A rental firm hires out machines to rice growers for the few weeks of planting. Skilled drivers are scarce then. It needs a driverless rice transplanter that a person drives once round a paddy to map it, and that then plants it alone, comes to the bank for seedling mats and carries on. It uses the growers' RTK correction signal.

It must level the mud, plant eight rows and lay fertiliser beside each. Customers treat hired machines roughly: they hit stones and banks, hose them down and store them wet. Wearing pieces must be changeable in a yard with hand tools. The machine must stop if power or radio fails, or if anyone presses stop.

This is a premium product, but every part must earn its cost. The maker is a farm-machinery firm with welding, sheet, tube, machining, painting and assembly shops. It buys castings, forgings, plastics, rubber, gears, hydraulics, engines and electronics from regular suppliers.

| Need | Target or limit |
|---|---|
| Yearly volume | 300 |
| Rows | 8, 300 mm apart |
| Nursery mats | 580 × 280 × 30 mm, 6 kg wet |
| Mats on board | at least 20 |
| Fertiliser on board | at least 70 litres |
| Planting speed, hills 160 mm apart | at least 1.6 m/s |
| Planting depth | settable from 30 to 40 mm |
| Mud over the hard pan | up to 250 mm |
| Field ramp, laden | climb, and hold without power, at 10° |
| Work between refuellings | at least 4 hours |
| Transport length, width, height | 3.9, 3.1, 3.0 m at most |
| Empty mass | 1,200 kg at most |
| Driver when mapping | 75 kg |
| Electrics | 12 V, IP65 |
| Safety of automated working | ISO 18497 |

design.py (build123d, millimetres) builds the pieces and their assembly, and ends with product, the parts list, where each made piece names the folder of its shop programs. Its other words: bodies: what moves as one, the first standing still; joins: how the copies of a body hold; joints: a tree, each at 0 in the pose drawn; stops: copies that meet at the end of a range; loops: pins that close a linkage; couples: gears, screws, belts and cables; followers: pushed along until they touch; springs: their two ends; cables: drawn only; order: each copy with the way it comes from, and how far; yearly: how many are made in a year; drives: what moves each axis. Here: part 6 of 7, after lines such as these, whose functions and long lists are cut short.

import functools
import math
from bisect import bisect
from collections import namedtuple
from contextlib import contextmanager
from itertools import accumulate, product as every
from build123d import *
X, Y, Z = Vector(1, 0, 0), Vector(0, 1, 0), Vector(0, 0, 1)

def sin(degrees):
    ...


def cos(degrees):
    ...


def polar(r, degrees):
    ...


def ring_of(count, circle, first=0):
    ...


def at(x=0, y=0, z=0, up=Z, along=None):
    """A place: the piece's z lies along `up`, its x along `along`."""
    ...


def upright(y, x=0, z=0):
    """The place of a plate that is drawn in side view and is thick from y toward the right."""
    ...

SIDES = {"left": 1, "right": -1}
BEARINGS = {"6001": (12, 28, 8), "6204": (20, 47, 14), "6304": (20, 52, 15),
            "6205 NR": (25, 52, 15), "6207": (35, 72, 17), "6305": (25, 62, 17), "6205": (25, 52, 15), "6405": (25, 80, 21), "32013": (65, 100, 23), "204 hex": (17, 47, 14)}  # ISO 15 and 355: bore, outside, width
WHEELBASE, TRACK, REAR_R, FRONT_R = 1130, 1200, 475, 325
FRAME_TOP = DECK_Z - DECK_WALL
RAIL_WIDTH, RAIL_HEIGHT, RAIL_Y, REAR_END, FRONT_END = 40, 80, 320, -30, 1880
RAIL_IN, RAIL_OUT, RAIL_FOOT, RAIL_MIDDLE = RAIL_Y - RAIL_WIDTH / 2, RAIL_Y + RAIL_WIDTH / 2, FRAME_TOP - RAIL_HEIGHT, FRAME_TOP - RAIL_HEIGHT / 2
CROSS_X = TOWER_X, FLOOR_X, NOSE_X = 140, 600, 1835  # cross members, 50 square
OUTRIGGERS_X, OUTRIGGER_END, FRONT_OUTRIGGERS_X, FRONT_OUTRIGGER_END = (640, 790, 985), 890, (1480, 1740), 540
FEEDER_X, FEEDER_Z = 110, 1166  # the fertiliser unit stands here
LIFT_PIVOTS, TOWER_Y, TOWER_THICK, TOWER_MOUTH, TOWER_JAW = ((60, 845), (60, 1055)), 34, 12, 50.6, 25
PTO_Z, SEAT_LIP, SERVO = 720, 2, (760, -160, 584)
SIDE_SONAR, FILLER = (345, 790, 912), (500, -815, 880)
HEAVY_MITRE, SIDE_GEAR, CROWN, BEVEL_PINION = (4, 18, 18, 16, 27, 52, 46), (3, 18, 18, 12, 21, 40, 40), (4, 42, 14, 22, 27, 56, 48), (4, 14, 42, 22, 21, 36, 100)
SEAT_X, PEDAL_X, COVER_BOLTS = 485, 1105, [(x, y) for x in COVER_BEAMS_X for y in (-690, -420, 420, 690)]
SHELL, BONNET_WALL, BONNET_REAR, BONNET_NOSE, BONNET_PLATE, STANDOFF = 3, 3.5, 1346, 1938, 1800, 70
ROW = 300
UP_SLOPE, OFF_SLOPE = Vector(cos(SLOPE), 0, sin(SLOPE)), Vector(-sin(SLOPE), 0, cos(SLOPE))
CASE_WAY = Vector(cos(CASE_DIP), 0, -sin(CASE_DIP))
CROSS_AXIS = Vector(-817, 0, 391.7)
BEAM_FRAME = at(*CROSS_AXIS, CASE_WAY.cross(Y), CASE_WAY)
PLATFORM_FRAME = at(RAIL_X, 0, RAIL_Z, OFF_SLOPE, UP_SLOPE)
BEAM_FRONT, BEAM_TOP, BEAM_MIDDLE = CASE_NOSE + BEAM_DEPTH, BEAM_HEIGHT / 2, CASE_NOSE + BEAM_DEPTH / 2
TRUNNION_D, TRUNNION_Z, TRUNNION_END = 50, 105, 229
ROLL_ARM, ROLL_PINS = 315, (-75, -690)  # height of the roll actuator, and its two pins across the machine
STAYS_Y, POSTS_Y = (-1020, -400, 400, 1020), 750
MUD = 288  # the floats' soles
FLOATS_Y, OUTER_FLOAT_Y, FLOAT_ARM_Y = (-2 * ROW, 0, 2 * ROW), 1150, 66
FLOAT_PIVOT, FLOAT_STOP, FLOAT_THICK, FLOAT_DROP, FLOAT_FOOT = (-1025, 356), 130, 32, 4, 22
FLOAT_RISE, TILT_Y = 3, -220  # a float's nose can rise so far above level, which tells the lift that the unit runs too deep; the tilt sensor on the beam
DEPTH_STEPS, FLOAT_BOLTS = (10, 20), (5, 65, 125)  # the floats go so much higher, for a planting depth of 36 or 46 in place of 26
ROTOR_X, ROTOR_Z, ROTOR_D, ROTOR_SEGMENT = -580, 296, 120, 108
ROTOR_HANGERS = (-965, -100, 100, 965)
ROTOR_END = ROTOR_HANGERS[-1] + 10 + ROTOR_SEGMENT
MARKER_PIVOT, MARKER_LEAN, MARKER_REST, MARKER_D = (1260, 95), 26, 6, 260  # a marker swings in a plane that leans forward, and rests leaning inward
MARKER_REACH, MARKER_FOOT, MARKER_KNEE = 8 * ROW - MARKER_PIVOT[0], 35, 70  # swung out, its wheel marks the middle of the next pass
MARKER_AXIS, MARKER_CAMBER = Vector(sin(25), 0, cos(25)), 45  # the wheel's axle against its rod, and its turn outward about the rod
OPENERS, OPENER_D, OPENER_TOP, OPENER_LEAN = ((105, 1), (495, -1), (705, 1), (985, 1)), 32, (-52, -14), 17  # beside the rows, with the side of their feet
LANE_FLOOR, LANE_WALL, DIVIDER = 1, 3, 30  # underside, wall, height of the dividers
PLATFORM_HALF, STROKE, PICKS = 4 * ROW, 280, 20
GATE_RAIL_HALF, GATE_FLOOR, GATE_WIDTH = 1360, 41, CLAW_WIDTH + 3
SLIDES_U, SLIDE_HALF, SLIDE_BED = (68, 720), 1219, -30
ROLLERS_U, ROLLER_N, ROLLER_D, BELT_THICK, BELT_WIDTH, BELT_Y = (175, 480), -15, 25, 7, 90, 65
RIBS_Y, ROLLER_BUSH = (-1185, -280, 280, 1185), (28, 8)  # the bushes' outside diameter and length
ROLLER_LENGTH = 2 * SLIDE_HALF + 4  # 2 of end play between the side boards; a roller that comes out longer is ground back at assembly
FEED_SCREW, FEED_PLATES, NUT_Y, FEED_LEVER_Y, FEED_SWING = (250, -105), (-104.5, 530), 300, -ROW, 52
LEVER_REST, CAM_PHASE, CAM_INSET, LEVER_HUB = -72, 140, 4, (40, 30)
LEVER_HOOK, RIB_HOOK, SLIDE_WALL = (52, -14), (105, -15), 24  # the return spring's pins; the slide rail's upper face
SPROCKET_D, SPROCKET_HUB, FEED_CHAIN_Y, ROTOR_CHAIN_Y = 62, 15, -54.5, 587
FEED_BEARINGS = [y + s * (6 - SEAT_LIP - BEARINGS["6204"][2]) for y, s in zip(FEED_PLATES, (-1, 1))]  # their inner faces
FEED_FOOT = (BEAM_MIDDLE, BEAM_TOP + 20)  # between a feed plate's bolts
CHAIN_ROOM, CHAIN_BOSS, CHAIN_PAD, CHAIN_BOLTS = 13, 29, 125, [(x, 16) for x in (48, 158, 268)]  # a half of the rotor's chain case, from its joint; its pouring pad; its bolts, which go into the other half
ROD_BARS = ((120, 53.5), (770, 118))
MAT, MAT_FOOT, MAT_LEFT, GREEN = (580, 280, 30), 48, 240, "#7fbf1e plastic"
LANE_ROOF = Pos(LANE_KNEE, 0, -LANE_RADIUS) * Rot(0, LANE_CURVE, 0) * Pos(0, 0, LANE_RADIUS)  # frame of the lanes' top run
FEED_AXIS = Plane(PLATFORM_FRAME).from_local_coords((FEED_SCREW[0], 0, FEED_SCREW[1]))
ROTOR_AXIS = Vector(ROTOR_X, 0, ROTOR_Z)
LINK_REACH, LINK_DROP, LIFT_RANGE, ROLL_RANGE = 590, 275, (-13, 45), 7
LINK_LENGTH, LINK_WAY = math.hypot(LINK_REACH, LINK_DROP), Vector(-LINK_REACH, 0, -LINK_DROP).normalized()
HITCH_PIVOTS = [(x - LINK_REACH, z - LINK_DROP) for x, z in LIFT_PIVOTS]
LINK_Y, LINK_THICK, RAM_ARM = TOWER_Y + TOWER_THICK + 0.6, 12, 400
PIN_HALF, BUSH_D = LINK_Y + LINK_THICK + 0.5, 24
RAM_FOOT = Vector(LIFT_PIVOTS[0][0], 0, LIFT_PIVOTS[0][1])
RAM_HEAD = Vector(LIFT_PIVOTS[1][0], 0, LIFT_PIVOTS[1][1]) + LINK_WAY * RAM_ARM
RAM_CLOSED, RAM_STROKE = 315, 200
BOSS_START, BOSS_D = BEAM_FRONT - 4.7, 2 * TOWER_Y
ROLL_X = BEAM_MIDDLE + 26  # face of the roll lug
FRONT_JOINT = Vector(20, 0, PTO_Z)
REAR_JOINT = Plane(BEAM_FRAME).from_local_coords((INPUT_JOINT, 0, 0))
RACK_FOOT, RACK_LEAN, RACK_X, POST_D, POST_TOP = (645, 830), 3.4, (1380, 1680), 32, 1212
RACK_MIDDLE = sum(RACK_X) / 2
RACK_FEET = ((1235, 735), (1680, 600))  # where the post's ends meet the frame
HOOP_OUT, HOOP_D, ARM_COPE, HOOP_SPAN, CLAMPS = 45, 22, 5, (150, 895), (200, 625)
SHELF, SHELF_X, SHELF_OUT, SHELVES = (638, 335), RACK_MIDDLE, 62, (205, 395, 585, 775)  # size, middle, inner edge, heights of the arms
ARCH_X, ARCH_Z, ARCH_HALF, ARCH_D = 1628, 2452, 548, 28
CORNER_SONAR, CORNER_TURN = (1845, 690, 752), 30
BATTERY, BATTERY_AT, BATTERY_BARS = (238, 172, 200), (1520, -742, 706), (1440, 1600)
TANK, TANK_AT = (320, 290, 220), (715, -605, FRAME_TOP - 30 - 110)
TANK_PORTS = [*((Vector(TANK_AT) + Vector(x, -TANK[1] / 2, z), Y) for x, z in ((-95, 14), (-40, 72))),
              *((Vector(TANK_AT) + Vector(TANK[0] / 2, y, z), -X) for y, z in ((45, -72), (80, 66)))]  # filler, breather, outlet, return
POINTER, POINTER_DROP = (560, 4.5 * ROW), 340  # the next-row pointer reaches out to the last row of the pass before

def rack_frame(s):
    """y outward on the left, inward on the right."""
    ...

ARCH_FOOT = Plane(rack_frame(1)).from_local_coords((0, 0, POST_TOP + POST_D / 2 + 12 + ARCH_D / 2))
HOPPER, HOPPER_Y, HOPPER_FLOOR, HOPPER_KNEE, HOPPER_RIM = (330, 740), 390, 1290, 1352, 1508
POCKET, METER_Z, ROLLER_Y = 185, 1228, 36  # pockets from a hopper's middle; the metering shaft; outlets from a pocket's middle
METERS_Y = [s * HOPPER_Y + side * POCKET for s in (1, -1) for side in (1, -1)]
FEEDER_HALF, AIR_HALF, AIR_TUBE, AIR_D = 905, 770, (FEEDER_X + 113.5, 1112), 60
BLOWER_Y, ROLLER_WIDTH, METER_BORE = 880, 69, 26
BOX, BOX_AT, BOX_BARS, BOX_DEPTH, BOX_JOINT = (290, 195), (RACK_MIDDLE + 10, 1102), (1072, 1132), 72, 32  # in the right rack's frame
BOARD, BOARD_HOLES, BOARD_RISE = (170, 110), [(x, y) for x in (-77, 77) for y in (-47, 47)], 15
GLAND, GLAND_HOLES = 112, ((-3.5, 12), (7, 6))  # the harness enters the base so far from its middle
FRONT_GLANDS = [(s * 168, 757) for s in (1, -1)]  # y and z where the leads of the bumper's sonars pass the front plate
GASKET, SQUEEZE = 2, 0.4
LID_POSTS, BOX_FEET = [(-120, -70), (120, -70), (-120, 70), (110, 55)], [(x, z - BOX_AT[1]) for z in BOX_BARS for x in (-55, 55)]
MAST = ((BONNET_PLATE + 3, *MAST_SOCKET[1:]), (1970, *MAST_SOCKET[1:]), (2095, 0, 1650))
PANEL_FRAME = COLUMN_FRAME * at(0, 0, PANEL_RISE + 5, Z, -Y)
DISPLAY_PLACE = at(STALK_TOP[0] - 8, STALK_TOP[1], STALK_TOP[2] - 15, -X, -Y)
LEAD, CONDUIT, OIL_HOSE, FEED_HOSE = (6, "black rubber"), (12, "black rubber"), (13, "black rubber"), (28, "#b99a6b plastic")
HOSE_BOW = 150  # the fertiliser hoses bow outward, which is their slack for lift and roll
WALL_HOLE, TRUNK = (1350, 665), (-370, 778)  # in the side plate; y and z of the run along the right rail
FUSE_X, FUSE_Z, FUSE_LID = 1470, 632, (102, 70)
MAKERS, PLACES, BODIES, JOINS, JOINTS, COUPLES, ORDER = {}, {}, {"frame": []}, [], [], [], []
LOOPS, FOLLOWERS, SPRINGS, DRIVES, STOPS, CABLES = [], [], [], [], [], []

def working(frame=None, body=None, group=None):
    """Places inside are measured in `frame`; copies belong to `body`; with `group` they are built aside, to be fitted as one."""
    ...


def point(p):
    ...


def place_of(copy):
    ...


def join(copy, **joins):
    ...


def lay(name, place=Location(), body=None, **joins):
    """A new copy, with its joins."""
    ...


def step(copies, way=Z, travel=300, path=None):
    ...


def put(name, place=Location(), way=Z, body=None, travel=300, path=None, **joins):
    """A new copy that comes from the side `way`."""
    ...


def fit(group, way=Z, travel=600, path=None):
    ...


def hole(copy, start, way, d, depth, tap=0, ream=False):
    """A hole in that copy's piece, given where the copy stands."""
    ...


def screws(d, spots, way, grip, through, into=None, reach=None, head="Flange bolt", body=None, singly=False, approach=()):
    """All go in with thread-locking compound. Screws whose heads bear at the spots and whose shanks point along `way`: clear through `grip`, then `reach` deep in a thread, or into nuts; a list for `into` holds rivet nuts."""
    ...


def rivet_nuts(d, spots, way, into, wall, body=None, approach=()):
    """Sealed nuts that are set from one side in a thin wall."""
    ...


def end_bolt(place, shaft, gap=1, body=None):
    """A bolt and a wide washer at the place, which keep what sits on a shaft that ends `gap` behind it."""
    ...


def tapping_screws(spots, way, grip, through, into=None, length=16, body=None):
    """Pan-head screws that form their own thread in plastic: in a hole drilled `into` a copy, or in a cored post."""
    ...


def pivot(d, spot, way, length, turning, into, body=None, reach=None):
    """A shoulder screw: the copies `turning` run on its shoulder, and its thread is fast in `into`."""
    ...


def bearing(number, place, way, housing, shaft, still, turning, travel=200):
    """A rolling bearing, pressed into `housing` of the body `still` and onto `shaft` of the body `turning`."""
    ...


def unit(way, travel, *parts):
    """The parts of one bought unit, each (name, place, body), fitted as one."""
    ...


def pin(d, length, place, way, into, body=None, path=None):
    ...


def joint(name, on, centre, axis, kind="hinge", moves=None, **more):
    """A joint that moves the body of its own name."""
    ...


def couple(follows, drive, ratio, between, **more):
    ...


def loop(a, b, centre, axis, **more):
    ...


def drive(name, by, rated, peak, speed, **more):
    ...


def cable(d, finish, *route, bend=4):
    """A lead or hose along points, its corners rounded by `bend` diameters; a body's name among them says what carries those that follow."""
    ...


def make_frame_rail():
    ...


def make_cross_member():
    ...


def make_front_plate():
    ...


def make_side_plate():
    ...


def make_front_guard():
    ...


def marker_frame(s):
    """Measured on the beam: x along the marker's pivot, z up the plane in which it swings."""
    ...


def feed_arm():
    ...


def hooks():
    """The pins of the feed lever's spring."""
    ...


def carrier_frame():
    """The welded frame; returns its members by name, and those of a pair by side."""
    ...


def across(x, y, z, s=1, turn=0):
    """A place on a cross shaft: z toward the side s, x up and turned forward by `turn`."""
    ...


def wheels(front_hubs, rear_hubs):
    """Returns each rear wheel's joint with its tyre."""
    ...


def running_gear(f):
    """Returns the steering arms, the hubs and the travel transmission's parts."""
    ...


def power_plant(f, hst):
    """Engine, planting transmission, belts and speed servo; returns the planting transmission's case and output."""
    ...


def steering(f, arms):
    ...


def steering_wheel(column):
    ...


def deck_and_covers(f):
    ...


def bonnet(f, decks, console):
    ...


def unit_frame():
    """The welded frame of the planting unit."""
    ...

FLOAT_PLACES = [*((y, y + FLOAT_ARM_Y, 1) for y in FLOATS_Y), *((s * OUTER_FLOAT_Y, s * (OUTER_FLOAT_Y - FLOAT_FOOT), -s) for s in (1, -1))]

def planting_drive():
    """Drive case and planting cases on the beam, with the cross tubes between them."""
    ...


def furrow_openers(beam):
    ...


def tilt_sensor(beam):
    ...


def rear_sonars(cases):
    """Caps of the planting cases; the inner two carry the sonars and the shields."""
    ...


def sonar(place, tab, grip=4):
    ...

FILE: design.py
def floats(arms):
    top = MUD + FLOAT_THICK
    for k, (y, side, hand) in enumerate(FLOAT_PLACES, 1):
        body = joint(f"float {k}", "unit", (FLOAT_PIVOT[0], side, FLOAT_PIVOT[1]), Y, range=[-FLOAT_DROP - FLOAT_RISE, 0], holds_by="load")
        hanging = Pos(FLOAT_PIVOT[0], 0, FLOAT_PIVOT[1]) * Rot(0, FLOAT_DROP, 0) * Pos(-FLOAT_PIVOT[0], 0, -FLOAT_PIVOT[1])  # on its stop, until the mud lifts it
        with working(hanging, body, body):
            hull = put("Float" if k <= len(FLOATS_Y) else "Outer float", at(FLOAT_PIVOT[0], y, MUD))
            spots = [Vector(FLOAT_PIVOT[0] + x, side - FLOAT_FOOT * hand, top) for x in FLOAT_BOLTS]
            nuts = rivet_nuts(5, spots, -Z, hull, 4)
            bracket = put("Float bracket" if hand > 0 else "Left float bracket", at(FLOAT_PIVOT[0] - 20, side - 0.1 * hand, top, X, Y))
            if not y:
                sensor = put("Float sensor", Pos((spots[0] + spots[1]) / 2 + Z * 3), travel=60)
                screws(5, [spots.pop(0) + Z * 9 for _ in range(2)], -Z, 9, [sensor, bracket], nuts, 11)
            screws(5, [spot + Z * 3 for spot in spots], -Z, 3, bracket, nuts)
        fit(body, -Z, 100)
        pivot(8, (FLOAT_PIVOT[0], side, FLOAT_PIVOT[1]), Y * hand, 3, [bracket], arms[y], reach=8)
        stop = pivot(8, (FLOAT_PIVOT[0] + FLOAT_STOP, side, FLOAT_PIVOT[1]), Y * hand, 3, [], arms[y], reach=8)
        STOPS.extend({"joint": body, "at": end, "between": [bracket, stop]} for end in (-FLOAT_DROP - FLOAT_RISE, 0))


def rotor(hangers, in_case):
    """The shaft passes through its bearings, the drums and the chain case, and draws out again for a change of drums."""
    spot = lambda y, way=Y: at(ROTOR_X, y, ROTOR_Z, way, X)
    rings = [bearing("204 hex", spot(y - 7), Y, hanger, None, "unit", "rotor", 30)[1] for y, hanger in zip(ROTOR_HANGERS, hangers)]
    starts = [s * y for s in (1, -1) for y in (*range(110, 450, ROTOR_SEGMENT + 2), *range(625, 900, ROTOR_SEGMENT + 2), ROTOR_HANGERS[-1] + 10)]
    drums = [put("Rotor segment", spot(y, Y * math.copysign(1, y)), -Z, "rotor", 150) for y in starts]
    shaft = put("Rotor shaft", spot(1 - ROTOR_END), Y, "rotor", 2500, press=[*rings, *drums, *in_case])
    for s in (1, -1):
        end_bolt(spot(s * ROTOR_END, Y * s), shaft, body="rotor")


def chain_case(screw):
    """The rotor's drive, built on the end of the feed screw; returns what sits on the rotor's shaft."""
    middle, way = ROTOR_CHAIN_Y + 3.5, (FEED_AXIS - ROTOR_AXIS).normalized()
    spot = lambda axis, y, s=1, along=X: at(*(axis + Y * y), Y * s, along)
    def half(s):
        with working(body="unit", group=(name := f"chain case {'outside' if s > 0 else 'inside'}")):
            shell = put("Chain case half", spot(ROTOR_AXIS, middle, s, way))
            ring = bearing("204 hex", spot(ROTOR_AXIS, middle + s * CHAIN_BOSS, -s), Y * s, shell, None, "unit", "rotor", 30)[1]
            bearing("6204", spot(FEED_AXIS, middle + s * CHAIN_BOSS, -s), Y * s, shell, screw, "unit", "feed screw", 30)
        fit(name, Y, 100)
        return shell, ring
    joint("rotor", "unit", ROTOR_AXIS, Y)
    inner = half(-1)
    wheels = put("Rotor sprocket", spot(ROTOR_AXIS, ROTOR_CHAIN_Y), Y, "rotor", 100), put("Sprocket", spot(FEED_AXIS, ROTOR_CHAIN_Y), Y, press=screw)
    couple("rotor", "feed screw", None, wheels, belt=put("Rotor chain", spot(ROTOR_AXIS, middle - 6, along=way), "wound", "unit"))
    shells, rings = zip(inner, half(1))
    for s in (1, -1):
        with working(spot(ROTOR_AXIS, middle, s, way), "unit"):
            screws(6, [(x, y, CHAIN_ROOM + 4) for x, y in CHAIN_BOLTS], -Z, CHAIN_ROOM + 4, shells[s > 0], shells[s < 0])
    return [wheels[0], *rings]


def markers(brackets):
    for side, s in SIDES.items():
        with working(BEAM_FRAME * marker_frame(s)):
            body = joint(f"{side} marker", "unit", (0, 0, 0), X * -s, range=[0, 103])
            motor, output = gearmotor(at(0, 0, 0, X, Y * s), brackets[s], 6, body)
            drive(body, (motor, output), 25, 40, 60)
            with working(body=body, group=body):
                arm = put("Marker arm", at(18, 0, 0, X, Y))
                with working(Pos(29, 0, 0) * Rot(s * MARKER_REST, 0, 0) * Rot(0, 0, s * MARKER_CAMBER)):
                    stem = put("Marker rod", Pos(0, 0, MARKER_FOOT), X, weld=arm)
                    with working(at(0, 0, MARKER_REACH - MARKER_KNEE, MARKER_AXIS) * Pos(0, 0, MARKER_KNEE - 10)):
                        put("Retaining ring", Pos(0, 0, -2.3), press=stem, travel=40)
                        put("Marker wheel", body=joint(body + " wheel", body, (0, 0, 0), Z), travel=40)
                        put("Retaining ring", Pos(0, 0, 20.3), press=stem, travel=40)
            fit(body, X, 100)
            screws(6, [(23, y, 0) for y in (-14, 14)], -X, 5, arm, output, 7, body=body)


def gearmotor(place, bracket, grip, body):
    with working(place):
        pair = [lay("Gearmotor"), lay("Gearmotor output", body=body)]
        step(pair, -Z, 30)
        screws(6, [(x, y, grip) for x, y in ring_of(4, 84, 45)], -Z, grip, bracket, pair[0], 10)
    return pair


def feed_drive(beam, lugs, drive_sprocket):
    joint("feed screw", "unit", FEED_AXIS, Y)
    spot = lambda y, way=Y, along=X: at(FEED_AXIS.X, y, FEED_AXIS.Z, way, along)
    foot = BEAM_FRAME * at(FEED_FOOT[0], 0, FEED_FOOT[1], (feed_arm().X, 0, feed_arm().Y), X)
    with working(body="feed screw", group="feed screw"):
        pair = [lay("Feed screw", spot(0)), lay("Feed nut", spot(NUT_Y, -Y, UP_SLOPE), "shuttle")]
        step(pair)
        wheel, plates = put("Sprocket", spot(FEED_CHAIN_Y, -Y), -Y, travel=450, press=pair[0]), []
        put("Column spacer", spot(FEED_BEARINGS[0]), -Y, travel=450)  # the steering column's; here it passes the thrust from the sprocket to the bearing
        for y, face, s in zip(FEED_PLATES, FEED_BEARINGS, (-1, 1)):
            ring = bearing("6204", spot(face, Y * s), Y * s, None, pair[0], "unit", "feed screw", 400)[0]
            plates.append(put("Feed plate", foot * at(0, y + 6 * s, 0, Y * -s, X * s), Y * s, "unit", 400, press=ring))
        in_case = chain_case(pair[0])
        for s in (1, -1):
            with working(spot(FEED_LEVER_Y + s * (STROKE / 2 - CAM_INSET) - 5, Y, (cos(CAM_PHASE), 0, sin(CAM_PHASE)))):
                pinned = [put("Feed cam", Location(), -Z, travel=350), pair[0]]
                for copy in pinned:  # drilled together
                    hole(copy, (0, 19, 5), -Y, 4, 40, ream=True)
                pin(4, 36, at(0, -18, 5, Y), Y, pinned)
    fit("feed screw")
    with working(foot):
        for y, side, lug in zip(FEED_PLATES, plates, lugs):
            screws(8, [(x, y - 6, 0) for x in (-13, 13)], Y, 12, side, lug, 8)
    couple("feed screw", "cross shaft", None, (wheel, drive_sprocket), belt=put("Feed chain", at(CROSS_AXIS.X, FEED_CHAIN_Y + 2.5, CROSS_AXIS.Z, -Y, FEED_AXIS - CROSS_AXIS), "wound"))
    with working(BEAM_FRAME * Pos(0, FEED_CHAIN_Y - 3.5, 0)):
        spots = [Vector(BEAM_FRONT - 16, y, -BEAM_TOP) for y in (-18, 12)]
        nuts = rivet_nuts(5, spots, Z, beam, 4)
        screws(5, [spot - Z * 2 for spot in spots], Z, 2, put("Chain guard", upright(28), path=[Vector(-60, 0, -10), -Z * 200]), nuts)
    couple("shuttle", "feed screw", 2 * STROKE / PICKS / 360, pair[::-1], unit=True)  # one way only; the pawl nut turns back at each end
    return pair[1], in_case


def platform(stays, pads, nut):
    joint("shuttle", "unit", (SLIDES_U[0], 0, SLIDE_BED), Y, "slide", range=[-STROKE / 2, STROKE / 2])
    gate_rail = put("Gate rail", upright(GATE_RAIL_HALF), path=[-Z * 6, Y * 2800])
    for y, stay in zip(STAYS_Y, stays):
        screws(6, [(GATE_FLOOR - 3, y, -42)], X, 3, gate_rail, stay, 9)
    for (u, y), seat_copy in zip([*((SLIDES_U[0], y) for y in STAYS_Y), *((SLIDES_U[1], s * (POSTS_Y + 38)) for s in (1, -1))], [*stays, *pads]):
        put("Slide button" if y in STAYS_Y[1:3] else "Loose button", at(u, y, SLIDE_BED), travel=30)
        screws(8, [(u, y, SLIDE_BED + 12)], -Z, 12, [], seat_copy, 12, "Cap screw")
    with working(body="shuttle", group="platform"):
        rails = [put("Slide rail", upright(SLIDE_HALF, SLIDES_U[0], LANE_FLOOR))]
        ribs = [put("Platform rib", upright(y + 3, SLIDES_U[0] + SLIDE_WALL), X, weld=rails[0]) for y in RIBS_Y]
        rails.append(put("Slide rail", upright(SLIDE_HALF, SLIDES_U[1], LANE_FLOOR), X, weld=ribs))
        for (y, rib), u in every(zip(RIBS_Y, ribs), ROLLERS_U):
            put("Roller bush", upright(y + ROLLER_BUSH[1] / 2, u, ROLLER_N), Y, travel=20, press=rib)
    fit("platform", Y, 2700)
    with working(body="shuttle"):
        bracket = put("Nut bracket", upright(NUT_Y + 150))
        screws(6, [(FEED_SCREW[0] + x, NUT_Y + 10, FEED_SCREW[1] + 44) for x in (-29, 29)], -Z, 5, bracket, nut, 7)
        screws(6, [(SLIDES_U[0] + SLIDE_WALL + 5, NUT_Y + y, -15) for y in (4, 70, 136)], -X, 5, bracket, rails[0], 7)
        joint("mat feed", "shuttle", (ROLLERS_U[0], 0, ROLLER_N), -Y, range=[0, FEED_SWING])
        joint("idle roller", "shuttle", (ROLLERS_U[1], 0, ROLLER_N), -Y)
        lever_place = upright(FEED_LEVER_Y + 3, ROLLERS_U[0], ROLLER_N) * Rot(0, 0, LEVER_REST)
        with working(body="mat feed", group="feed lever"):
            lever, centred = put("Feed lever", lever_place), lever_place * Pos(0, 0, 3 - LEVER_HUB[1] / 2)
            clutch = put("One-way clutch", centred, Y, press=put("Lever hub", centred, Y, braze=lever))
        fit("feed lever")
        rollers = [put(name, upright(ROLLER_LENGTH / 2, u, ROLLER_N), Y, body, 2500) for name, u, body in zip(("Driven roller", "Feed roller"), ROLLERS_U, ("mat feed", "idle roller"))]
        join(clutch, press=rollers[0])
        u, n = polar(40, LEVER_REST)
        stop = pivot(8, (ROLLERS_U[0] + u, RIBS_Y[1] - 3, ROLLER_N + n), Y, 20, [], ribs[1])
        ends = [Vector(hook.X, FEED_LEVER_Y - 17, hook.Y) for hook in hooks()]
        for end, length, into, body in zip(ends, (40, 20), (ribs[1], lever), ("shuttle", "mat feed")):
            pivot(8, end + Y * (length - 6), Y, length, [], into, body)
        way = (ends[1] - ends[0]).normalized()
        spring = put("Return spring", at(*(ends[0] + way * 4.02), way), Y.cross(way), travel=40)
        SPRINGS.append({"copy": spring, "from": ["shuttle", point(ends[0] + way * 4)], "to": ["mat feed", point(ends[1] - way * 4)]})
        STOPS.extend({"joint": "mat feed", "at": end, "between": [lever, stop]} for end in (0, FEED_SWING))
        FOLLOWERS.append({"joint": "mat feed", "between": [lever, "Feed cam-1", "Feed cam-2"], "toward": -1})
        for k in range(8):
            for s in (1, -1):
                belt = put("Feed belt", upright(ROW * (k - 3.5) + s * BELT_Y + BELT_WIDTH / 2, ROLLERS_U[0], ROLLER_N), "wound")
                couple("idle roller", "mat feed", None, rollers[::-1], belt=belt)
        lanes = []
        for k in range(8):
            y = ROW * (k - 3.5)
            lanes.append(lane := put("Lane", Pos(0, y, 0), path=[Z * 20, Vector(150, 0, 150)]))
            for u, rail in zip(SLIDES_U, rails):
                screws(5, [(u, y, LANE_FLOOR + LANE_WALL)], -Z, LANE_WALL, lane, rail, 7)
            with working(Pos(0, y, 0) * LANE_ROOF):
                comb = put("Lane comb", Pos(0, 0, LANE_FLOOR - 16), -Z, travel=40)
                tapping_screws([(25, s * BELT_Y, LANE_FLOOR + LANE_WALL) for s in (1, -1)], -Z, LANE_WALL, lane, comb, 13)
        with working(group="retaining rods"):
            bars = [put("Rod bar", upright(SLIDE_HALF, *ROD_BARS[0]))]
            wires = [put("Retaining rod", Pos(0, ROW * (k - 3.5) + y, 0), -Z, weld=bars[0]) for k in range(8) for y in (-84, 84)]
            bars.append(put("Rod bar", upright(SLIDE_HALF, *ROD_BARS[1]), weld=wires))
            ears = {s: [put(name, upright(s * (SLIDE_HALF + 1.5) + 1.5, u), Y * s, weld=bar) for name, u, bar in zip(("Lower rod stay", "Upper rod stay"), SLIDES_U, bars)] for s in (1, -1)}
        for lane, (name, u) in every(range(8), (("Started mat", MAT_FOOT), ("Seedling mat", MAT_LEFT))):
            put(name, Pos(u, ROW * (lane - 3.5), LANE_FLOOR + LANE_WALL + 4), path=[Z * 30, Vector(200, 0, 200)], rests=lanes[lane])
        fit("retaining rods")
        for side, s in SIDES.items():
            board = put(f"{side.title()} side board", at(0, s * (PLATFORM_HALF + 1), 0, Y * s, X), Y * s)
            for u, rail, ear in zip(SLIDES_U, rails, ears[s]):
                screws(5, [(u + x, s * (SLIDE_HALF + 6), LANE_FLOOR - 4) for x in (-9, 9)], Y * -s, 6, [board, ear], rail, 10)


def planting_unit():
    with working(body="unit"):
        beam, trunnion, brackets, lug, plates, hangers, arms, stays, pads = unit_frame()
        with working(BEAM_FRAME):
            cases, input_shaft, drive_sprocket = planting_drive()
            furrow_openers(beam)
            tilt_sensor(beam)
        nut, in_case = feed_drive(beam, plates, drive_sprocket)
        floats(arms)
        rotor(hangers, in_case)
        with working(PLATFORM_FRAME):
            platform(stays, pads, nut)
        rear_sonars(cases)
        markers(brackets)
    return trunnion, lug, input_shaft


def link_pin(x, z):
    """A pin through a pair of links, kept by a bolt and washer on its end."""
    end_bolt(across(x, -PIN_HALF, z, -1), put("Link pin", across(x, 0, z), Y, travel=140), 0)


def link_pair(name, body, pivot_point, pins, ties):
    with working(at(pivot_point[0], 0, pivot_point[1], Y, LINK_WAY), body, body):
        bars = [put(name, Pos(0, 0, LINK_Y))]
        spacers = [put("Link tie", Pos(x, 0, -LINK_Y), -Z, weld=bars[0]) for x in ties]
        bars.append(put(name, Pos(0, 0, -LINK_Y - LINK_THICK), -Z, weld=spacers))
        for (bar, z), x in every(zip(bars, (LINK_Y, -LINK_Y - LINK_THICK)), pins):
            put("Link bush", Pos(x, 0, z), Z * z, travel=20, press=bar)
    fit(body, -X if body == "top link" else Vector(-1, 0, 0.2), 300)


def power_take_off(f, planter):
    """From the planting transmission to the unit: a shaft under the floor and the telescopic shaft."""
    inner = bearing("204 hex", at(TOWER_X + SEAT_LIP, 0, PTO_Z, X), X, f["hanger"], None, "frame", "planting", 40)[1]
    shaft = put("Front drive shaft", at(FRONT_JOINT.X + 33, 0, PTO_Z, X), -X, "planting", 700, press=[inner, planter[1]])
    with working(Pos(TOWER_X + SEAT_LIP + BEARINGS["204 hex"][2] + 4, 0, PTO_Z), "planting"):  # the pin ahead of the bearing keeps the shaft in its socket
        hole(shaft, (0, 0, -8.5), Z, 4, 18, ream=True)
        pin(4, 24, Pos(0, 0, -12), -Z, shaft, path=[-Z * 22, Y * 300])
    way = (REAR_JOINT - FRONT_JOINT).normalized()
    square = way.cross(Y)
    joint("front cross", "planting", FRONT_JOINT, Y)
    joint("sliding tube", "front cross", FRONT_JOINT, square)
    joint("sliding bar", "sliding tube", FRONT_JOINT, way, "slide", range=[-90, 25])
    joint("rear cross", "sliding bar", REAR_JOINT, square)
    for s in (1, -1):
        loop("rear cross", "unit input", REAR_JOINT + Y * (s * 21), Y)
    parts = unit(-X, 40, ("End yoke", at(*FRONT_JOINT, X, Y), "planting"), ("Joint cross", at(*FRONT_JOINT, way, Y), "front cross"), ("Sliding tube", at(*FRONT_JOINT, way, square), "sliding tube"),
                 ("Sliding bar", at(*REAR_JOINT, -way, square), "sliding bar"), ("Joint cross", at(*REAR_JOINT, way, Y), "rear cross"), ("End yoke", at(*REAR_JOINT, -CASE_WAY, Y), "unit input"))
    join(parts[0], press=shaft)
    drive("planting", planter, 60, 90, 2100)
    return parts[-1]


def linkage():
    """Links, hitch and lift cylinder; returns the bracket for the roll actuator."""
    (low, high), (hitch_low, hitch_high) = ([Vector(x, 0, z) for x, z in pair] for pair in (LIFT_PIVOTS, HITCH_PIVOTS))
    ram_way = (RAM_HEAD - RAM_FOOT).normalized()
    joint("lift", "frame", low, Y, range=list(LIFT_RANGE), after={"levelling": 0, "planting": 0})
    joint("hitch", "lift", hitch_low, Y)
    joint("top link", "frame", high, Y)
    joint("lift cylinder", "frame", low, Y)
    joint("lift ram", "lift cylinder", low, ram_way, "slide", range=[closed := round(RAM_CLOSED - (RAM_HEAD - RAM_FOOT).length, 1), closed + RAM_STROKE])
    loop("top link", "hitch", hitch_high, Y)
    loop("lift ram", "top link", RAM_HEAD, Y)
    link_pair("Lower link", "lift", LIFT_PIVOTS[0], (0, LINK_LENGTH), (210, 420))
    cylinder = unit(Z, 400, ("Lift cylinder", at(*low, ram_way, Z), "lift cylinder"), ("Lift ram", at(*RAM_HEAD, ram_way, Z), "lift ram"))
    drive("lift", cylinder, 3900, 4200, 18)
    link_pair("Top link", "top link", LIFT_PIVOTS[1], (0, RAM_ARM, LINK_LENGTH), (110, 480))
    with working(body="hitch", group="hitch"):
        sleeve = put("Hitch boss", BEAM_FRAME * at(BOSS_START, 0, TRUNNION_Z, X))
        plates = [put("Hitch plate", upright(s * (TOWER_Y + TOWER_THICK / 2) + TOWER_THICK / 2), Y * s, weld=sleeve) for s in (1, -1)]
        bracket = put("Roll bracket", BEAM_FRAME * at(ROLL_X + 20.4, 0, ROLL_ARM, X, Y), -CASE_WAY, weld=plates)
    fit("hitch", -X, 300)
    for spot, body in ((low, "frame"), (high, "frame"), (RAM_HEAD, "top link"), (hitch_low, "hitch"), (hitch_high, "hitch")):
        with working(body=body):
            link_pin(spot.X, spot.Z)
    return bracket


def hitch_unit(bracket, rear_yoke):
    """The planting unit slides into the hitch on its trunnion."""
    with working(BEAM_FRAME):
        joint("levelling", "hitch", (BOSS_START, 0, TRUNNION_Z), X, moves="unit", range=[-ROLL_RANGE, ROLL_RANGE], after={"lift": 0, "planting": 0})
        foot, head = (Vector(ROLL_X + 0.2, y, ROLL_ARM) for y in ROLL_PINS)
        joint("roll actuator", "hitch", foot, X)
        joint("roll rod", "roll actuator", foot, -Y, "slide", range=[-40, 40])
        loop("roll rod", "unit", head, X)
        place = at(*(foot + X * 20), -X, -Y)
        drive("levelling", unit(Z, 300, ("Roll actuator", place, "roll actuator"), ("Roll rod", place, "roll rod")), 520, 700, 7)
        pivot(12, foot + X * 20.2, X, 20.2, [], bracket, "hitch")
    with working(group="planting unit"):
        trunnion, lug, input_shaft = planting_unit()
    fit("planting unit", path=[-CASE_WAY * 120, -X * 900])
    join(rear_yoke, press=input_shaft)
    with working(BEAM_FRAME, "unit"):
        screws(12, [(TRUNNION_END + 6, 0, TRUNNION_Z)], -X, 6, put("End washer", at(TRUNNION_END, 0, TRUNNION_Z, X), path=[X * 45, Y * 150]), trunnion, 25)
        pivot(12, head - X * 0.2, -X, 20.2, [], lug)


def rack(f, side):
    """One rack, bolted to the frame; returns the post's pad for the arch."""
    s, frame = SIDES[side], rack_frame(SIDES[side])
    out = lambda x, y, z: frame * at(x, s * y, z, Z, X * s)
    bolts = [[Vector(x + dx, s * RAIL_OUT, z + 52) for dx in (-56, -30)] for x, z in RACK_FEET]
    under_deck = [Vector(0, s * 150, -90), Y * (s * 300)]
    nuts = [rivet_nuts(10, bolts[0], Y * -s, f["rail"][s], 6, approach=under_deck), rivet_nuts(10, bolts[1], Y * -s, f["side"][s], 6)]
    with working(group=f"{side} rack post"):
        post = put(f"{side.title()} rack post")
        feet = [put("Post foot", at(x, s * (RAIL_OUT + 4) + 4, z, -Y, X), Y * -s, weld=post) for x, z in RACK_FEET]
        pad_copy = put("Arch pad", out(RACK_MIDDLE, 0, POST_TOP + POST_D / 2), weld=post)
        arm = put("Sonar arm", frame * Pos(RACK_X[1] + POST_D / 2, 0, 20), X, weld=post)
        tab_place = frame * at(CORNER_SONAR[0], 0, -55 - 30 * s, Z * s, X)
        tab = put("Corner tab", tab_place, X, weld=arm)
        put("Row pointer", at(RACK_FEET[0][0] - POST_D / 2 - 4, s * POINTER[0], RACK_FEET[0][1], Z, X * s), -X, weld=post)
        fittings = right_post_fittings(post) if s < 0 else None
    fit(f"{side} rack post", path=[Y * (s * 20), -Z * 50, Y * (s * 900)])
    screws(10, [spot + Y * (s * 8) for spot in bolts[0]], Y * -s, 8, feet[0], nuts, approach=under_deck)
    screws(10, [spot + Y * (s * 8) for spot in bolts[1]], Y * -s, 8, feet[1], nuts, singly=True)
    if s < 0:
        controller(*fittings)
    with working(tab_place * Pos(2, 22, 30) * Rot(0, 0, CORNER_TURN)):
        sonar(at(2, 58, 0, X, Z) * Rot(0, 0, 90), tab)
    with working(group=f"{side} shelves"):
        hoop = put("Shelf hoop", out(RACK_MIDDLE, HOOP_OUT, 0))
        put("Hoop handle", out(RACK_MIDDLE, HOOP_OUT, HOOP_SPAN[1] + HOOP_D / 2), weld=hoop)
        arms = {(x, z): put("Shelf arm", frame * at(x, s * (HOOP_OUT + ARM_COPE), z - 10, Y * s), Y * s, weld=hoop) for x in RACK_X for z in SHELVES}
        with working(frame):
            for z in SHELVES:
                spots = {x: [Vector(x, s * (SHELF_OUT + y), z) for y in (20, SHELF[1] - 20)] for x in RACK_X}
                nuts = [rivet_nuts(5, spots[x], -Z, arms[x, z], 2) for x in RACK_X]
                shelf = put("Shelf", at(SHELF_X, s * SHELF_OUT, z, Z, X * s), path=[Z * 30, Y * (s * 400)])
                screws(5, [spot + Z * 3.5 for x in RACK_X for spot in spots[x]], -Z, 3.5, shelf, nuts)
    with working(frame):
        clamps = {(x, z): put("Hoop clamp", at(x, 0, z + 55, Z, X * s), Y * s) for x in RACK_X for z in CLAMPS}
    fit(f"{side} shelves", Y * s)
    with working(frame):
        for (x, z), clamp in clamps.items():
            screws(8, [(x, s * (HOOP_OUT + HOOP_D / 2), z + 85)], Y * -s, HOOP_OUT + (HOOP_D + POST_D) / 2, [hoop, clamp, post], reach=8)
        put("Seedling mat", at(SHELF_X - s * MAT[0] / 2, s * (SHELF_OUT + SHELF[1] / 2), SHELVES[-1] + 3.5, Z, X * s), path=[Z * 25, Y * (s * 500)], rests=shelf)
    return pad_copy


def arch(pads):
    """Returns the plate on its top."""
    place = lambda s: rack_frame(s) * at(RACK_MIDDLE, 0, POST_TOP + POST_D / 2 + 6, Z, X * s)
    with working(group="arch"):
        tube = put("Arch")
        feet = {s: put("Arch pad", place(s), -Z, weld=tube) for s in (1, -1)}
        top = put("Antenna plate", Pos(ARCH_X, 0, ARCH_Z + ARCH_D / 2), weld=tube)
    fit("arch")
    for s, foot in feet.items():
        with working(place(s)):
            screws(8, [(x, y, 6) for x in (-38, 38) for y in (-29, 29)], -Z, 12, [foot, pads[s]], reach=8)
    return top

def battery(f):
    x, y, z = BATTERY_AT
    spots = {bar_x: [Vector(bar_x, y + s * (BATTERY[1] / 2 + 18), z - 2) for s in (1, -1)] for bar_x in BATTERY_BARS}
    nuts = [rivet_nuts(6, spots[bar_x], -Z, bar, 3) for bar_x, bar in f["battery"].items()]
    tray = put("Battery tray", upright(y + BATTERY[1] / 2 + 28, x, z - 2), -Y)
    put("Battery", Pos(BATTERY_AT), -Y)
    cover = put("Battery cover", Pos(x, y, z + BATTERY[2]), travel=100)
    for dx in (35, -35):  # for the leads
        hole(cover, (x + dx, y + 81, z + BATTERY[2] + 10), -Y, 12, 8)
    for bar_x in BATTERY_BARS:
        strap = put("Battery strap", at(bar_x - 15, y, z, X, Y))
        screws(6, [spot + Z * 4 for spot in spots[bar_x]], -Z, 4, [strap, tray], nuts)


def fuel_tank(f):
    neck = put("Filler neck", Pos(FILLER), -Y)
    screws(6, [(FILLER[0] + x, FILLER[1] + 36, FILLER[2] - 35) for x in (-16, 16)], -Y, 4, f["filler"], neck, 8, singly=True)
    tank = put("Fuel tank", Pos(TANK_AT), -Z)
    for (spot, way), d in zip(TANK_PORTS, (25, 8, 8, 8)):  # their push-in fittings are not drawn
        hole(tank, spot, way, d, 12)
    for x in OUTRIGGERS_X[:2]:
        spots = [Vector(x, TANK_AT[1] + s * (TANK[1] / 2 + 19), FRAME_TOP - 30) for s in (1, -1)]
        nuts = rivet_nuts(6, spots, Z, f["outrigger"][x, -1], 3)
        strap = put("Tank strap", at(x - 14, TANK_AT[1], FRAME_TOP - 30, X, Y), -Z)
        screws(6, [spot - Z * 2 for spot in spots], Z, 2, strap, nuts)


def fertiliser(f):
    joint("metering", "frame", (FEEDER_X, 0, METER_Z), Y)
    base, end = FEEDER_Z + 3, max(METERS_Y) + 152
    with working(group="fertiliser unit"):
        rail = put("Feeder rail", upright(FEEDER_HALF, FEEDER_X, FEEDER_Z))
        stays = [put("Air tube stay", at(FEEDER_X + 77.5, y, 0, X), X, weld=rail) for y in (-HOPPER_Y, HOPPER_Y)]
        air = put("Air tube", upright(AIR_HALF, *AIR_TUBE), X, weld=stays)
        put("Tube plug", upright(-AIR_HALF, *AIR_TUBE), -Y, travel=40, press=air)
        for y, s in every(METERS_Y, (1, -1)):
            put("Air tee", Pos(FEEDER_X, y + s * ROLLER_Y, AIR_TUBE[1]), path=[-X * 10, -Z * 60], press=air)
        housings, rollers = {}, []
        for y in METERS_Y:
            housings[y] = housing = put("Metering housing", Pos(FEEDER_X, y, base))
            screws(5, [(FEEDER_X + x, y, base + 3.5) for x in (-28, 28)], -Z, 6.5, [housing, rail], reach=6)
            hole(housing, (FEEDER_X, y - 80, METER_Z), Y, METER_BORE, 162)
            for s in (1, -1):
                put("Metering journal", at(FEEDER_X, y + s * (ROLLER_WIDTH + 0.4), METER_Z, Y * s, X), body="metering", path=[Y * (s * -15), Z * 150])
            rollers += [put("Metering roller", at(FEEDER_X, y + s * 0.25, METER_Z, Y * s, X), Z, "metering") for s in (1, -1)]
        shaft = put("Metering shaft", upright(end + 3, FEEDER_X, METER_Z), Y, "metering", 1500, press=rollers)
        bracket = put("Meter bracket", at(FEEDER_X - 45, end - 17, base, X, Y), Y)
        screws(5, [(FEEDER_X + x, end - 52, base + 3) for x in (-28, 28)], -Z, 6, [bracket, rail], singly=True)
        place = at(FEEDER_X, end - 17, METER_Z, Y, X)
        motor = unit(Y, 40, ("Metering motor", place, "frame"), ("Metering output", place, "metering"))
        screws(5, [(FEEDER_X + x, end - 20, METER_Z + z) for x, z in ring_of(4, 52, 45)], Y, 3, bracket, motor[0], 7)
        drive("metering", motor, 12, 25, 180)
        for s in (1, -1):
            hopper = put("Hopper", Pos(FEEDER_X, s * HOPPER_Y, HOPPER_FLOOR))
            for y in (s * HOPPER_Y + side * POCKET for side in (1, -1)):
                screws(5, [(FEEDER_X + x, y + dy, HOPPER_FLOOR + 3.4) for x, dy in ((-58, -60), (58, -60), (-58, 60), (58, 60))], -Z, 7.4, [hopper, housings[y]], reach=5)
            put("Hopper lid", Pos(FEEDER_X, s * HOPPER_Y, HOPPER_RIM), rests=hopper)
        for name, y in (("Blower", BLOWER_Y), ("Discharge box", -BLOWER_Y)):
            nuts = rivet_nuts(6, [(FEEDER_X + x, y, base) for x in (-30, 30)], -Z, rail, 3)
            fitting = put(name, Pos(FEEDER_X, y, FEEDER_Z), Y * y)
            screws(6, [(FEEDER_X + x, y, base + 10) for x in (-30, 30)], -Z, 10, fitting, nuts)
    fit("fertiliser unit", path=[Z * 200, Y * -50, Z * 600])  # down between the folded markers
    for s, pad_copy in f["feeder"].items():
        screws(8, [(FEEDER_X + x, s * RAIL_Y, base) for x in (-55, 55)], -Z, 3, rail, pad_copy, 10)


def right_post_fittings(post):
    """What is welded to the right rack post: two bars for the controller and the lamp's bracket."""
    with working(rack_frame(-1)):
        bars = [put("Box bar", upright(-POST_D / 2, RACK_MIDDLE, z), -Y, weld=post) for z in BOX_BARS]
        return bars, put("Lamp bracket", at(RACK_MIDDLE - 88, 0, POST_TOP + POST_D / 2, Z, -X), weld=post)


def controls(f):
    box = put("Fuse box", at(FUSE_X, 6 - RAIL_OUT, FUSE_Z, Y, X), path=[Y * 70, Z * 400])
    screws(6, [(FUSE_X + x, -RAIL_OUT, FUSE_Z) for x in (-62, 62)], Y, 6, f["side"][-1], box, 10)
    put("Grommet", at(WALL_HOLE[0], -RAIL_OUT, WALL_HOLE[1], Y), -Y, travel=20, press=f["side"][-1])
    for y, z in FRONT_GLANDS:
        put("Gland", at(FRONT_END, y, z, X, Y), -X, travel=15, press=f["front"])
    spots = [Vector(TOWER_X, -175 + y, FRAME_TOP) for y in (-98, 98)]
    nuts = rivet_nuts(6, spots, -Z, f["cross"][TOWER_X], 5)
    valve = put("Lift valve", at(TOWER_X, -175, FRAME_TOP, Z, Y))
    screws(6, [spot + Z * 6 for spot in spots], -Z, 6, valve, nuts)
    with working(PANEL_FRAME):
        panel = put("Instrument panel", travel=60)
        screws(5, [(x, 0, -5) for x in (70, 160)], Z, 5, f["panel"], panel, 8)
        lever = put("Speed lever", at(22, 50, 0, Z, Y), travel=60)
        screws(5, [(22, 50 + y, -5) for y in (-7, 7)], Z, 5, f["panel"], lever, 10)


def display(f):
    with working(PANEL_FRAME * DISPLAY_PLACE):
        screen = put("Display", Pos(0, 0, 4), travel=40)
        screws(5, [(x, 0, 0) for x in (-25, 25)], Z, 4, f["display"], screen, 12)
        put("Stop button", Pos(38, -99, 4), travel=50, press=f["display"])


def centre_mast(carrier):
    mast = put("Centre mast", way=X, travel=200)
    screws(5, [Vector(MAST[0]) - X * 3], X, 3, carrier, mast, 7)
    way = (Vector(MAST[2]) - Vector(MAST[1])).normalized()
    put("Mast lamp", at(*(Vector(MAST[2]) - way * 25), way), way, travel=40, press=mast)


def controller(bars, lamp_bracket):
    with working(rack_frame(-1) * upright(-POST_D / 2 - 5, *BOX_AT)):
        with working(group="controller"):
            base = put("Controller base")
            put("Controller board", Pos(0, 0, BOARD_RISE), travel=60)
            tapping_screws([(x, y, BOARD_RISE + 1.6) for x, y in BOARD_HOLES], -Z, 1.6, [], length=13)
            put("Gland", Pos(-GLAND, 0, 0), -Z, travel=20, press=base)
            put("Controller gasket", Pos(0, 0, BOX_JOINT), travel=60)
            put("Controller lid", Pos(0, 0, GASKET - SQUEEZE), travel=70)
            tapping_screws([(x, y, 0) for x, y in LID_POSTS], Z, BOX_JOINT, [], length=50)
        fit("controller")
        for bar, feet in zip(bars, (BOX_FEET[:2], BOX_FEET[2:])):
            tapping_screws([(x, y, -5) for x, y in feet], Z, 5, bar)
    with working(rack_frame(-1) * Pos(RACK_MIDDLE - 88, -82, POST_TOP + POST_D / 2)):
        tower = put("Signal tower", Pos(0, 0, 5))
        screws(4, [(x, 0, 0) for x in (-20, 20)], Z, 5, lamp_bracket, tower, 7, "Cap screw")


def antennas(antenna_plate):
    with working(Pos(ARCH_X, 0, ARCH_Z + ARCH_D / 2)):
        hood = put("Status lamp", Pos(-90, 0, 0), -Z)
        screws(5, [(-90, y, 4) for y in (-40, 40)], -Z, 4, antenna_plate, hood, 12)
        antenna = unit(Z, 100, ("Antenna base", Pos(-40, 0, 4), "frame"), ("Antenna dome", Pos(-40, 0, 4), "frame"))
        screws(6, [(30, y, 0) for y in (-40, 40)], Z, 4, antenna_plate, antenna[0], 8)
        radio = put("Radio", Pos(0, -295, 4))
        screws(5, [(28, y, 0) for y in (-350, -240)], Z, 4, antenna_plate, radio, 12)


def port(copy, spot, way, lead=35):
    """The last two points of a lead that enters a copy at the spot, from the side `way`."""
    return [(place_of(copy) * Pos(Vector(spot) + Vector(way) * k)).position for k in (lead, 0)]


def strand(k, *points):
    """The way of the k-th lead of a bundle."""
    return [Vector(p) + Vector(7 * (k % 4) - 10, -5 * (k % 4), 10 - 7 * (k // 4)) for p in points]


def out_of_fuse_box(k):
    x, z = WALL_HOLE
    return [Vector(1400, -326 + 7 * (k % 4), 660 - 7 * (k // 4)), *(Vector(x - 10 + 7 * (k % 4), y, z + 10 - 7 * (k // 4)) for y in (-322 + 5 * (k % 4), -385))]


def aft(k, x):
    """From the fuse box back along the right rail as far as x."""
    return [*out_of_fuse_box(k), *strand(k, (1290, *TRUNK), (x, *TRUNK))]


def harness():
    """12 V rail: battery 55 Ah and alternator 60 A, through the 200 A fuse on the battery to the starter stud, and through the 80 A main fuse into the fuse box.
    Its stop relay, which the stop button, the radio and the controller open, feeds all electric drives, the fuel solenoid, the neutral valve 1 A and the brake's release.
    Without it the engine stops, the valve joins both sides of the travel transmission, which is then in neutral wherever its swash plate stands, and the brake closes.
    The pedal's switch opens the circuit of valve and brake directly; the starter works only while they are off.
    Drivers in the fuse box, 15 A each, on the CAN bus: speed servo, roll actuator, both markers, metering motor; their potentiometers and encoder return in the same leads.
    Own drivers on the bus: steering motor 25 A, planting transmission 3 A. Relays: starter, fuel solenoid 1 A, fan 7 A, blower 15 A, lamps 3 A.
    Controller board, 7 A: 5 V for lever, pedal, steering angle and lift stroke, 3.3 V logic; it switches lift valve, side clutches, brake and main relay, 0.8 A each.
    Sonars, both float sensors, receiver, radio, signal lamps, panel and display take 12 V and the bus, 3 A in all."""
    x, y, z = BATTERY_AT
    for k, (dx, finish) in enumerate(((35, "#c0281e rubber"), (-35, "black rubber"))):
        way = [(x + dx, y + 64, z + 210), (x + dx, -632, z + 210), (x + dx, -632, 735), (1410, -520, 735 - 12 * k), (WALL_HOLE[0] + 8 - 16 * k, -410, 645), (WALL_HOLE[0] + 8 - 16 * k, -310, 645)]
        cable(10, finish, *way, *([(1345, -285, 624), (1350, -215, 624), (1420, -150, 690), (1495, -150, 700)] if k else [(1400, -300, 630)]))
    cable(10, "black rubber", (WALL_HOLE[0] - 8, -310, 645), (1365, -290, 622), (1400, -288, 618))  # return of the fuse box
    riser = lambda k: [(1400, -325 + 8 * k, 606), (1362 + 7 * k, -325 + 8 * k, 606), (1362 + 7 * k, -185, 606), (1362 + 7 * k, -185, 760 + 80 * k)]
    ahead = lambda k: [(1540, -325 + 7 * (k % 3), 612 + 8 * (k // 3)), (1760, -325 + 7 * (k % 3), 612 + 8 * (k // 3))]
    cable(10, "#c0281e rubber", *riser(0)[:3], (1385, -185, 750), (1427, -170, 750))  # starter and alternator
    cable(*LEAD, *riser(1), (1385, 155, 951), (1446, 155, 951))  # fan
    cable(*LEAD, *riser(4)[:3], (1390, -185, 935), (1420, -125, 935), (1465, -125, 935))  # starter solenoid, fuel solenoid
    cable(*LEAD, (1400, -305, 596), (1355, -305, 596), (1355, -185, 596), (1405, -100, 600), (1420, 0, 630), (1374, 0, 630))  # steering angle
    cable(8, LEAD[1], *riser(2), (1330, 160, 1000), *port("Steering motor-1", (32, 0, 140), X, 45))
    cable(8, LEAD[1], *riser(3), *port("Instrument panel-1", (115, 0, 0), -Z, 110))
    with working(PANEL_FRAME):
        on_panel = lambda *points: [Vector(point(p)) for p in points]
        to_display, to_lever = on_panel((55, -62, 34), (55, -62, 76), (160, -180, 80)), on_panel((55, 62, 34), (55, 62, 70), (22, 62, 70), (22, 62, 40))
    cable(*LEAD, *to_display, *port("Display-1", (-85, -72, 24), -Y))
    cable(*LEAD, *to_display, (1350, -280, 1420), *port("Stop button-1", (0, 0, -40), -Z))
    cable(4, LEAD[1], *to_lever)
    for k, (side, s) in enumerate(SIDES.items()):
        cable(*LEAD, *ahead(k), (1728, -208, 680), (1728, -208, 880), (1782, -170, 925), (1770, s * 115, 960), (1770, s * 115, 1067), (BONNET_PLATE + 3, s * 115, 1067))
        cable(*LEAD, *ahead(2 + k), (1840, -250, 700), (1840, s * 168, 764), *port(f"Bumper sonar-{k + 1}", (0, 0, -28), -Z, 70))
        cable(*LEAD, *ahead(4 + k), *[(1850, -280, 650), (1850, 280, 650)] * (s > 0), (1790, s * 300, 660), (1790, s * 520, 660), *port(f"Sonar-{5 + k}", (0, 50 * s, 30), Y * s, 40))
        across_frame = lambda x: [(x, -366, 730), (x, -280, 730), (x, 0, 765), (x, 280, 730), (x, 366, 730)] * (s > 0)
        cable(*LEAD, *aft(k, 380), *across_frame(370), (450, s * 400, 770), (450, s * 740, 800), *port(f"Sonar-{3 + k}", (-52, 0, 30), -X, 50))
        cable(*LEAD, *aft(2 + k, 215), (205, -380, 690), (190, s * 136, 680), *port(f"Clutch drum-{k + 1}", (60, 0, 60), X, 45))
    with working(rack_frame(-1)):
        up_post = [Vector(point(p)) for p in ((RACK_X[0] + 30, 8, -120), (RACK_X[0] + 26, 8, 1000), (BOX_AT[0] - GLAND, 30, BOX_AT[1]))]
        over_box = [Vector(point(p)) for p in ((BOX_AT[0] - GLAND, 55, POST_TOP + 50),)]
    gland = lambda y: port("Controller base-1", (-GLAND, y, 45), -Z, 60)
    cable(*CONDUIT, *out_of_fuse_box(12), (1400, -560, 690), *up_post, *gland(GLAND_HOLES[0][0]), *port("Controller board-1", (-60, -43, 12), Z, 30))
    for x in (22, 62):  # its branches to the coils' plug and the supply's
        cable(8, LEAD[1], gland(GLAND_HOLES[0][0])[1], *port("Controller board-1", (x, -43, 12), Z, 30))
    cable(3, LEAD[1], (1770, 115, 960), (1770, 30, 1012), (1955, 30, 1012), Vector(MAST[1]) + Vector(3, 6, 15), Vector(MAST[2]) + Vector(-4, 6, -20))
    from_box = [*port("Controller board-1", (14, 44, 12), Z, 30)[::-1], *gland(GLAND_HOLES[1][0])[::-1], *over_box]
    up_arch = [(RACK_MIDDLE + 40, 22 - ARCH_FOOT.Y, ARCH_FOOT.Z + 10), (ARCH_X - 2, 22 - ARCH_FOOT.Y, ARCH_FOOT.Z + 60), (ARCH_X - 20, 14 - ARCH_HALF, ARCH_Z - 18)]
    cable(*LEAD, *from_box, *up_arch, (ARCH_X - 20, -130, ARCH_Z - 18), (ARCH_X - 125, -110, ARCH_Z - 18), *port("Status lamp-1", (-35, -62, -25), -Y, 20))
    cable(*LEAD, *from_box, *up_arch, (ARCH_X - 20, -440, ARCH_Z - 18), *port("Radio-1", (-20, -90, 20), -Y, 40))
    cable(*LEAD, *port("Radio-1", (-20, 90, 20), Y, 30)[::-1], *port("Antenna base-1", (20, -82, 28), -Y, 30))
    cable(*LEAD, *from_box, *port("Signal tower-1", (0, 31, 25), Y, 30))
    cable(*LEAD, *aft(4, 1150), (PEDAL_X, -370, 790), *port("Brake pedal-1", (0, -18, 18), -Y, 32))
    cable(8, LEAD[1], *aft(5, 575), (570, -375, 570), (570, -60, 570), (800, -60, 590), *port("Gearmotor-1", (-60, 50, -24), Y))
    cable(*LEAD, *aft(6, 545), (540, -375, 630), (540, 200, 630), (900, 200, 600), *port("Brake-1", (0, -20, 45), Z, 45))
    cable(*LEAD, *aft(6, 545), (540, -375, 630), (540, -126, 630), (600, -126, 560), (660, -100, 560), (700, -100, 630), *port("Travel transmission-1", (-95, 0, 30), -X, 40))
    cable(*LEAD, *aft(7, 560), (555, -370, 660), (555, 150, 660), *port("Planting transmission-1", (70, 100, 0), Y, 50))
    cable(*LEAD, *aft(8, 230), (215, -375, 860), (205, -275, 860), *port("Lift valve-1", (-85, 0, 30), -X, 15))
    cable(*LEAD, *aft(8, 230), (215, -375, 860), (205, -275, 900), (160, -175, 985), (175, -12, 1000), "lift cylinder", *port("Lift cylinder-1", (44, 0, 75), X, 70))
    feeder = lambda k: [*aft(k, 225), (175 - 9 * (k % 2), -385, 900), (172 - 9 * (k % 2), -385, 1145), (172 - 9 * (k % 2), 740, 1145)]
    cable(8, LEAD[1], *feeder(9), (150, 790, 1100), (20, 800, 1100), (20, 865, 1228), *port("Metering motor-1", (0, 0, 115), Z, 30))
    cable(8, LEAD[1], *feeder(10), (140, 800, 1090), (-10, 830, 1090), *port("Blower-1", (-75, 75, 60), -X, 40))
    to_unit = lambda k: [*aft(k, 210), *strand(k, (195, -375, 720), (185, -110, 735), (70, -75, 790)), "lift", *strand(k, (-90, -70, 800), (-400, -70, 655), (-400, -120, 520))]  # with a slack loop at the hitch
    cable(8, LEAD[1], *to_unit(11), "roll actuator", (-495, -150, 545), (-495, -150, 760), *port("Roll actuator-1", (65, 78, 10), Y, 40))
    for k, s in enumerate((1, -1)):
        beam = ["unit", (-565, -150, 520), (-632, -150, 440 + 9 * k)]
        cable(8, LEAD[1], *to_unit(12 + k), *beam, *[(-650, -80, 560), (-650, 80, 560), (-632, 150, 440), (-625, 420, 440), (-577, 530, 445), (-577, 645, 445)] * (s > 0), (-632, s * 800, 430), (-685, s * 860, 450), *port(f"Gearmotor-{2 + k}", (-145, 16, -24), -X, 25))
        cable(*LEAD, *to_unit(14 + k), *beam, *[(-650, -80, 560), (-650, 80, 560)] * (s > 0), (-650, s * 230, 430), (-665, s * ROW, 400), (-673, s * ROW, 318), (-825, s * ROW, 338), (-1125, s * ROW, 378),
              (-1315, s * ROW, 440), (-1318, s * ROW, 648), (-1249, s * ROW, 722), (-1253, s * ROW, 840), *port(f"Sonar-{2 - k}", (0, 50, 30), Y, 45))
    cable(*LEAD, "unit", (-632, -150, 440), (-675, -130, 455), (-745, -110, 450), (-815, -110, 420), (-885, -105, 395), (-935, 0, 372), "float 2", *port("Float sensor-2", (0, -13, 14), -Y, 30))
    cable(*LEAD, "unit", (-632, -150, 440), *port("Float sensor-1", (0, -13, 14), -Y, 45))


def hoses():
    cable(*OIL_HOSE, (1435, 65, 740), (1395, 65, 740), (1385, -110, 700), (1330, -125, 635), (1330, -80, 635))  # pump to steering assist
    suction, back, vent = (port(f"Hose nipple-{k}", (0, 0, 12), Z, 70)[::-1] for k in (1, 2, 3))
    cable(*OIL_HOSE, *vent, *(vent[-1] + Vector(x, 0, z) for x, z in ((0, 115), (100, 115), (100, 25))))  # the gear case breathes under the deck, mouth down
    cable(19, OIL_HOSE[1], *suction, (1220, 160, 490), (1228, 150, 640), (1270, 98, 725), (1385, 92, 712), (1435, 85, 712))
    for y, start in ((-190, [(1330, 44, 640), (1330, 85, 640), (1255, 85, 670), (1220, 185, 730), (900, 185, 740)]), (-160, [(842, -90, 712), (890, -90, 712), (890, 125, 755)])):  # pressure line, return to the filter
        cable(*OIL_HOSE, *start, (640, 165 + y / 4, 755), (300, 120 + y / 4, 755), (225, y, 800), (220, y, 850), (170, y, 850))
    # the filtered oil charges and flushes both hydrostatic drives on its way back to the gear case
    cable(*OIL_HOSE, (842, -175, 712), (900, -175, 712), (966, -175, 690))
    cable(*OIL_HOSE, (990, -125, 720), (935, -125, 760), (935, 125, 760), (1020, 160, 730), *back[::-1])
    cable(*OIL_HOSE, (140, -175, 881), (140, -175, 960), (170, 0, 975), "lift cylinder", *port("Lift cylinder-1", (41, 0, 45), X, 60))
    for z, engine in ((1072, (125, 1056)), (828, (120, 828))):  # coolant
        cable(28, "black rubber", (1655, 166, z), (1655, *engine))
    x, y, z = FILLER
    filler, breather, *fuel = ([spot + way * 2, spot - way * 45] for spot, way in TANK_PORTS)
    cable(44, "#8d949b rubber", (x, y, z - 90), (x, y, filler[0].Z), *filler[::-1])
    cable(8, "black rubber", *breather, (x + 70, y, 775), (x + 60, y, z - 40), (x + 23, y, z - 35))
    for k, start in enumerate(fuel):  # to the injection pump and back; they pass under the belt
        x = 1334 - 8 * k
        cable(8, "black rubber", *start, (935, -520, 765), (1000, -415 - 9 * k, 768), (1290, -415 - 9 * k, 768), (x, -400, 678 - 9 * k), (x, -300, 678 - 9 * k), (x - 4, -285, 625), (x - 4, -205, 625), (1400, -90 + 25 * k, 900), (1465, -90 + 25 * k, 900))
    cable(52, "#e8dcc0 plastic", (55, -970, 1255), (45, -1015, 1288), (220, -1010, 1283), (238, -1005, 1170), (200, -1000, 1020), (135, -990, 930), (105, -975, 1010))  # discharge hose
    for k, (y, row) in enumerate(zip(sorted(y + s * ROLLER_Y for y in METERS_Y for s in (1, -1)), sorted(s * y for y, _ in OPENERS for s in (1, -1)))):
        lane = math.copysign(min(max(abs(row), 146), 930), row)
        opener = next(f"Furrow opener-{n + 1}" for n, place in enumerate(PLACES["Furrow opener"]) if abs(place.position.Y - row) < 1)
        cable(*FEED_HOSE, (FEEDER_X - 50, y, AIR_TUBE[1]), (-70, y, AIR_TUBE[1]), (-330, (y + 2 * lane) / 3 + math.copysign(HOSE_BOW, row), 990), "unit", (-545, lane, 700), (-645, lane, 490), (-795, row, 452), *port(opener, (0, 0, 0), -Z, 45), bend=6)
    for s in (1, -1):  # the lids' rubber straps, whose hooks are not drawn
        half, y = HOPPER[0] / 2 + 10, s * HOPPER_Y
        cable(6, "black rubber", (FEEDER_X + 78, y, FEEDER_Z), (FEEDER_X + half, y, HOPPER_KNEE - 20), (FEEDER_X + half, y, HOPPER_RIM + 8), (FEEDER_X - half, y, HOPPER_RIM + 8), (FEEDER_X - half, y, HOPPER_KNEE - 20), (FEEDER_X - 78, y, FEEDER_Z), bend=1)


members = carrier_frame()
steering_arms, front_hubs, rear_hubs, travel_hst = running_gear(members)
controls(members)
column = steering(members, steering_arms)
rear_yoke = power_take_off(members, power_plant(members, travel_hst))
hitch_unit(linkage(), rear_yoke)
fuel_tank(members)
rolling = wheels(front_hubs, rear_hubs)
bonnet(members, *deck_and_covers(members))
steering_wheel(column)
display(members)
battery(members)
fertiliser(members)
antennas(arch({s: rack(members, side) for side, s in SIDES.items()}))
harness()
hoses()

HILL = 160  # from one seedling to the next; a turn of the rotary cases plants two
TRAVEL_A_TURN = round(math.degrees(2 * HILL / FRONT_R) * CROWN[1] / BEVEL_PINION[1])
PLANTED = 5 * 360 - 8  # turn of the planting shaft, until the platform is at the end of its stroke
USE = {
    "rolls": {"along": [1, 0, 0], "wheels": rolling, "driven_by": "left rear wheel"},
    "tools": [{"on": "Cross beam-1", "at": list((PLATFORM_FRAME * Pos(SLIDES_U[1] / 2, 0, MAT[2])).position), "payload_kg": 96}],  # sixteen wet mats
    "carries": [{"on": ["Seat-1"], "newtons": 750}, {"on": ["Floor mat-1"], "newtons": 750}, {"on": ["Hopper-1", "Hopper-2"], "newtons": 900}, {"on": [f"Shelf-{k + 1}" for k in range(2 * len(SHELVES))], "newtons": 480}],
    "tolerances": {"together": [["Inner rotary half", "Outer rotary half"], ["Left gear case", "Right gear case"], ["Final case", "Final cover"], ["Knuckle", "Drum cover"], ["Rear axle case", "Drum cover"]]},
    "spec": {"grams": 1_050_000, "volts": 12, "ip": 65,  # the mass is an estimate
             "flows": [{"of": "air", "bar": 0.02, "in": [AIR_TUBE[0], AIR_HALF - 5, AIR_TUBE[1]], "out": [FEEDER_X - 45, y + s * ROLLER_Y, AIR_TUBE[1]], "bore": 12} for y in METERS_Y for s in (1, -1)]},
    "show": [{"move": {"engine": 3600, "speed control": 15, "travel": 5 * TRAVEL_A_TURN, "planting": PLANTED, "metering": 360, "left marker": 99, "lift": 0, "levelling": 0, "steering": 0}, "seconds": 3.2, "steady": True},
             {"move": {"lift": 40, "left marker": 0, "speed control": 6, "planting": PLANTED, "levelling": 0, "steering": 0}, "seconds": 1.2},
             {"move": {"engine": 5400, "steering": 32, "travel": 7 * TRAVEL_A_TURN, "levelling": -4, "lift": 40, "planting": PLANTED}, "seconds": 1.6}],
}


if __name__ == "__main__":
    assembly = Compound(children=[
        *[place * make_cross_member() for place in PLACES["Cross member"]],  # Cross member
        *[place * make_frame_rail() for place in PLACES["Frame rail"]],  # Frame rail
        *[place * make_front_plate() for place in PLACES["Front plate"]],  # Front plate
        *[place * make_front_guard() for place in PLACES["Front guard"]],  # Front guard
        *[place * make_side_plate() for place in PLACES["Side plate"]],  # Side plate
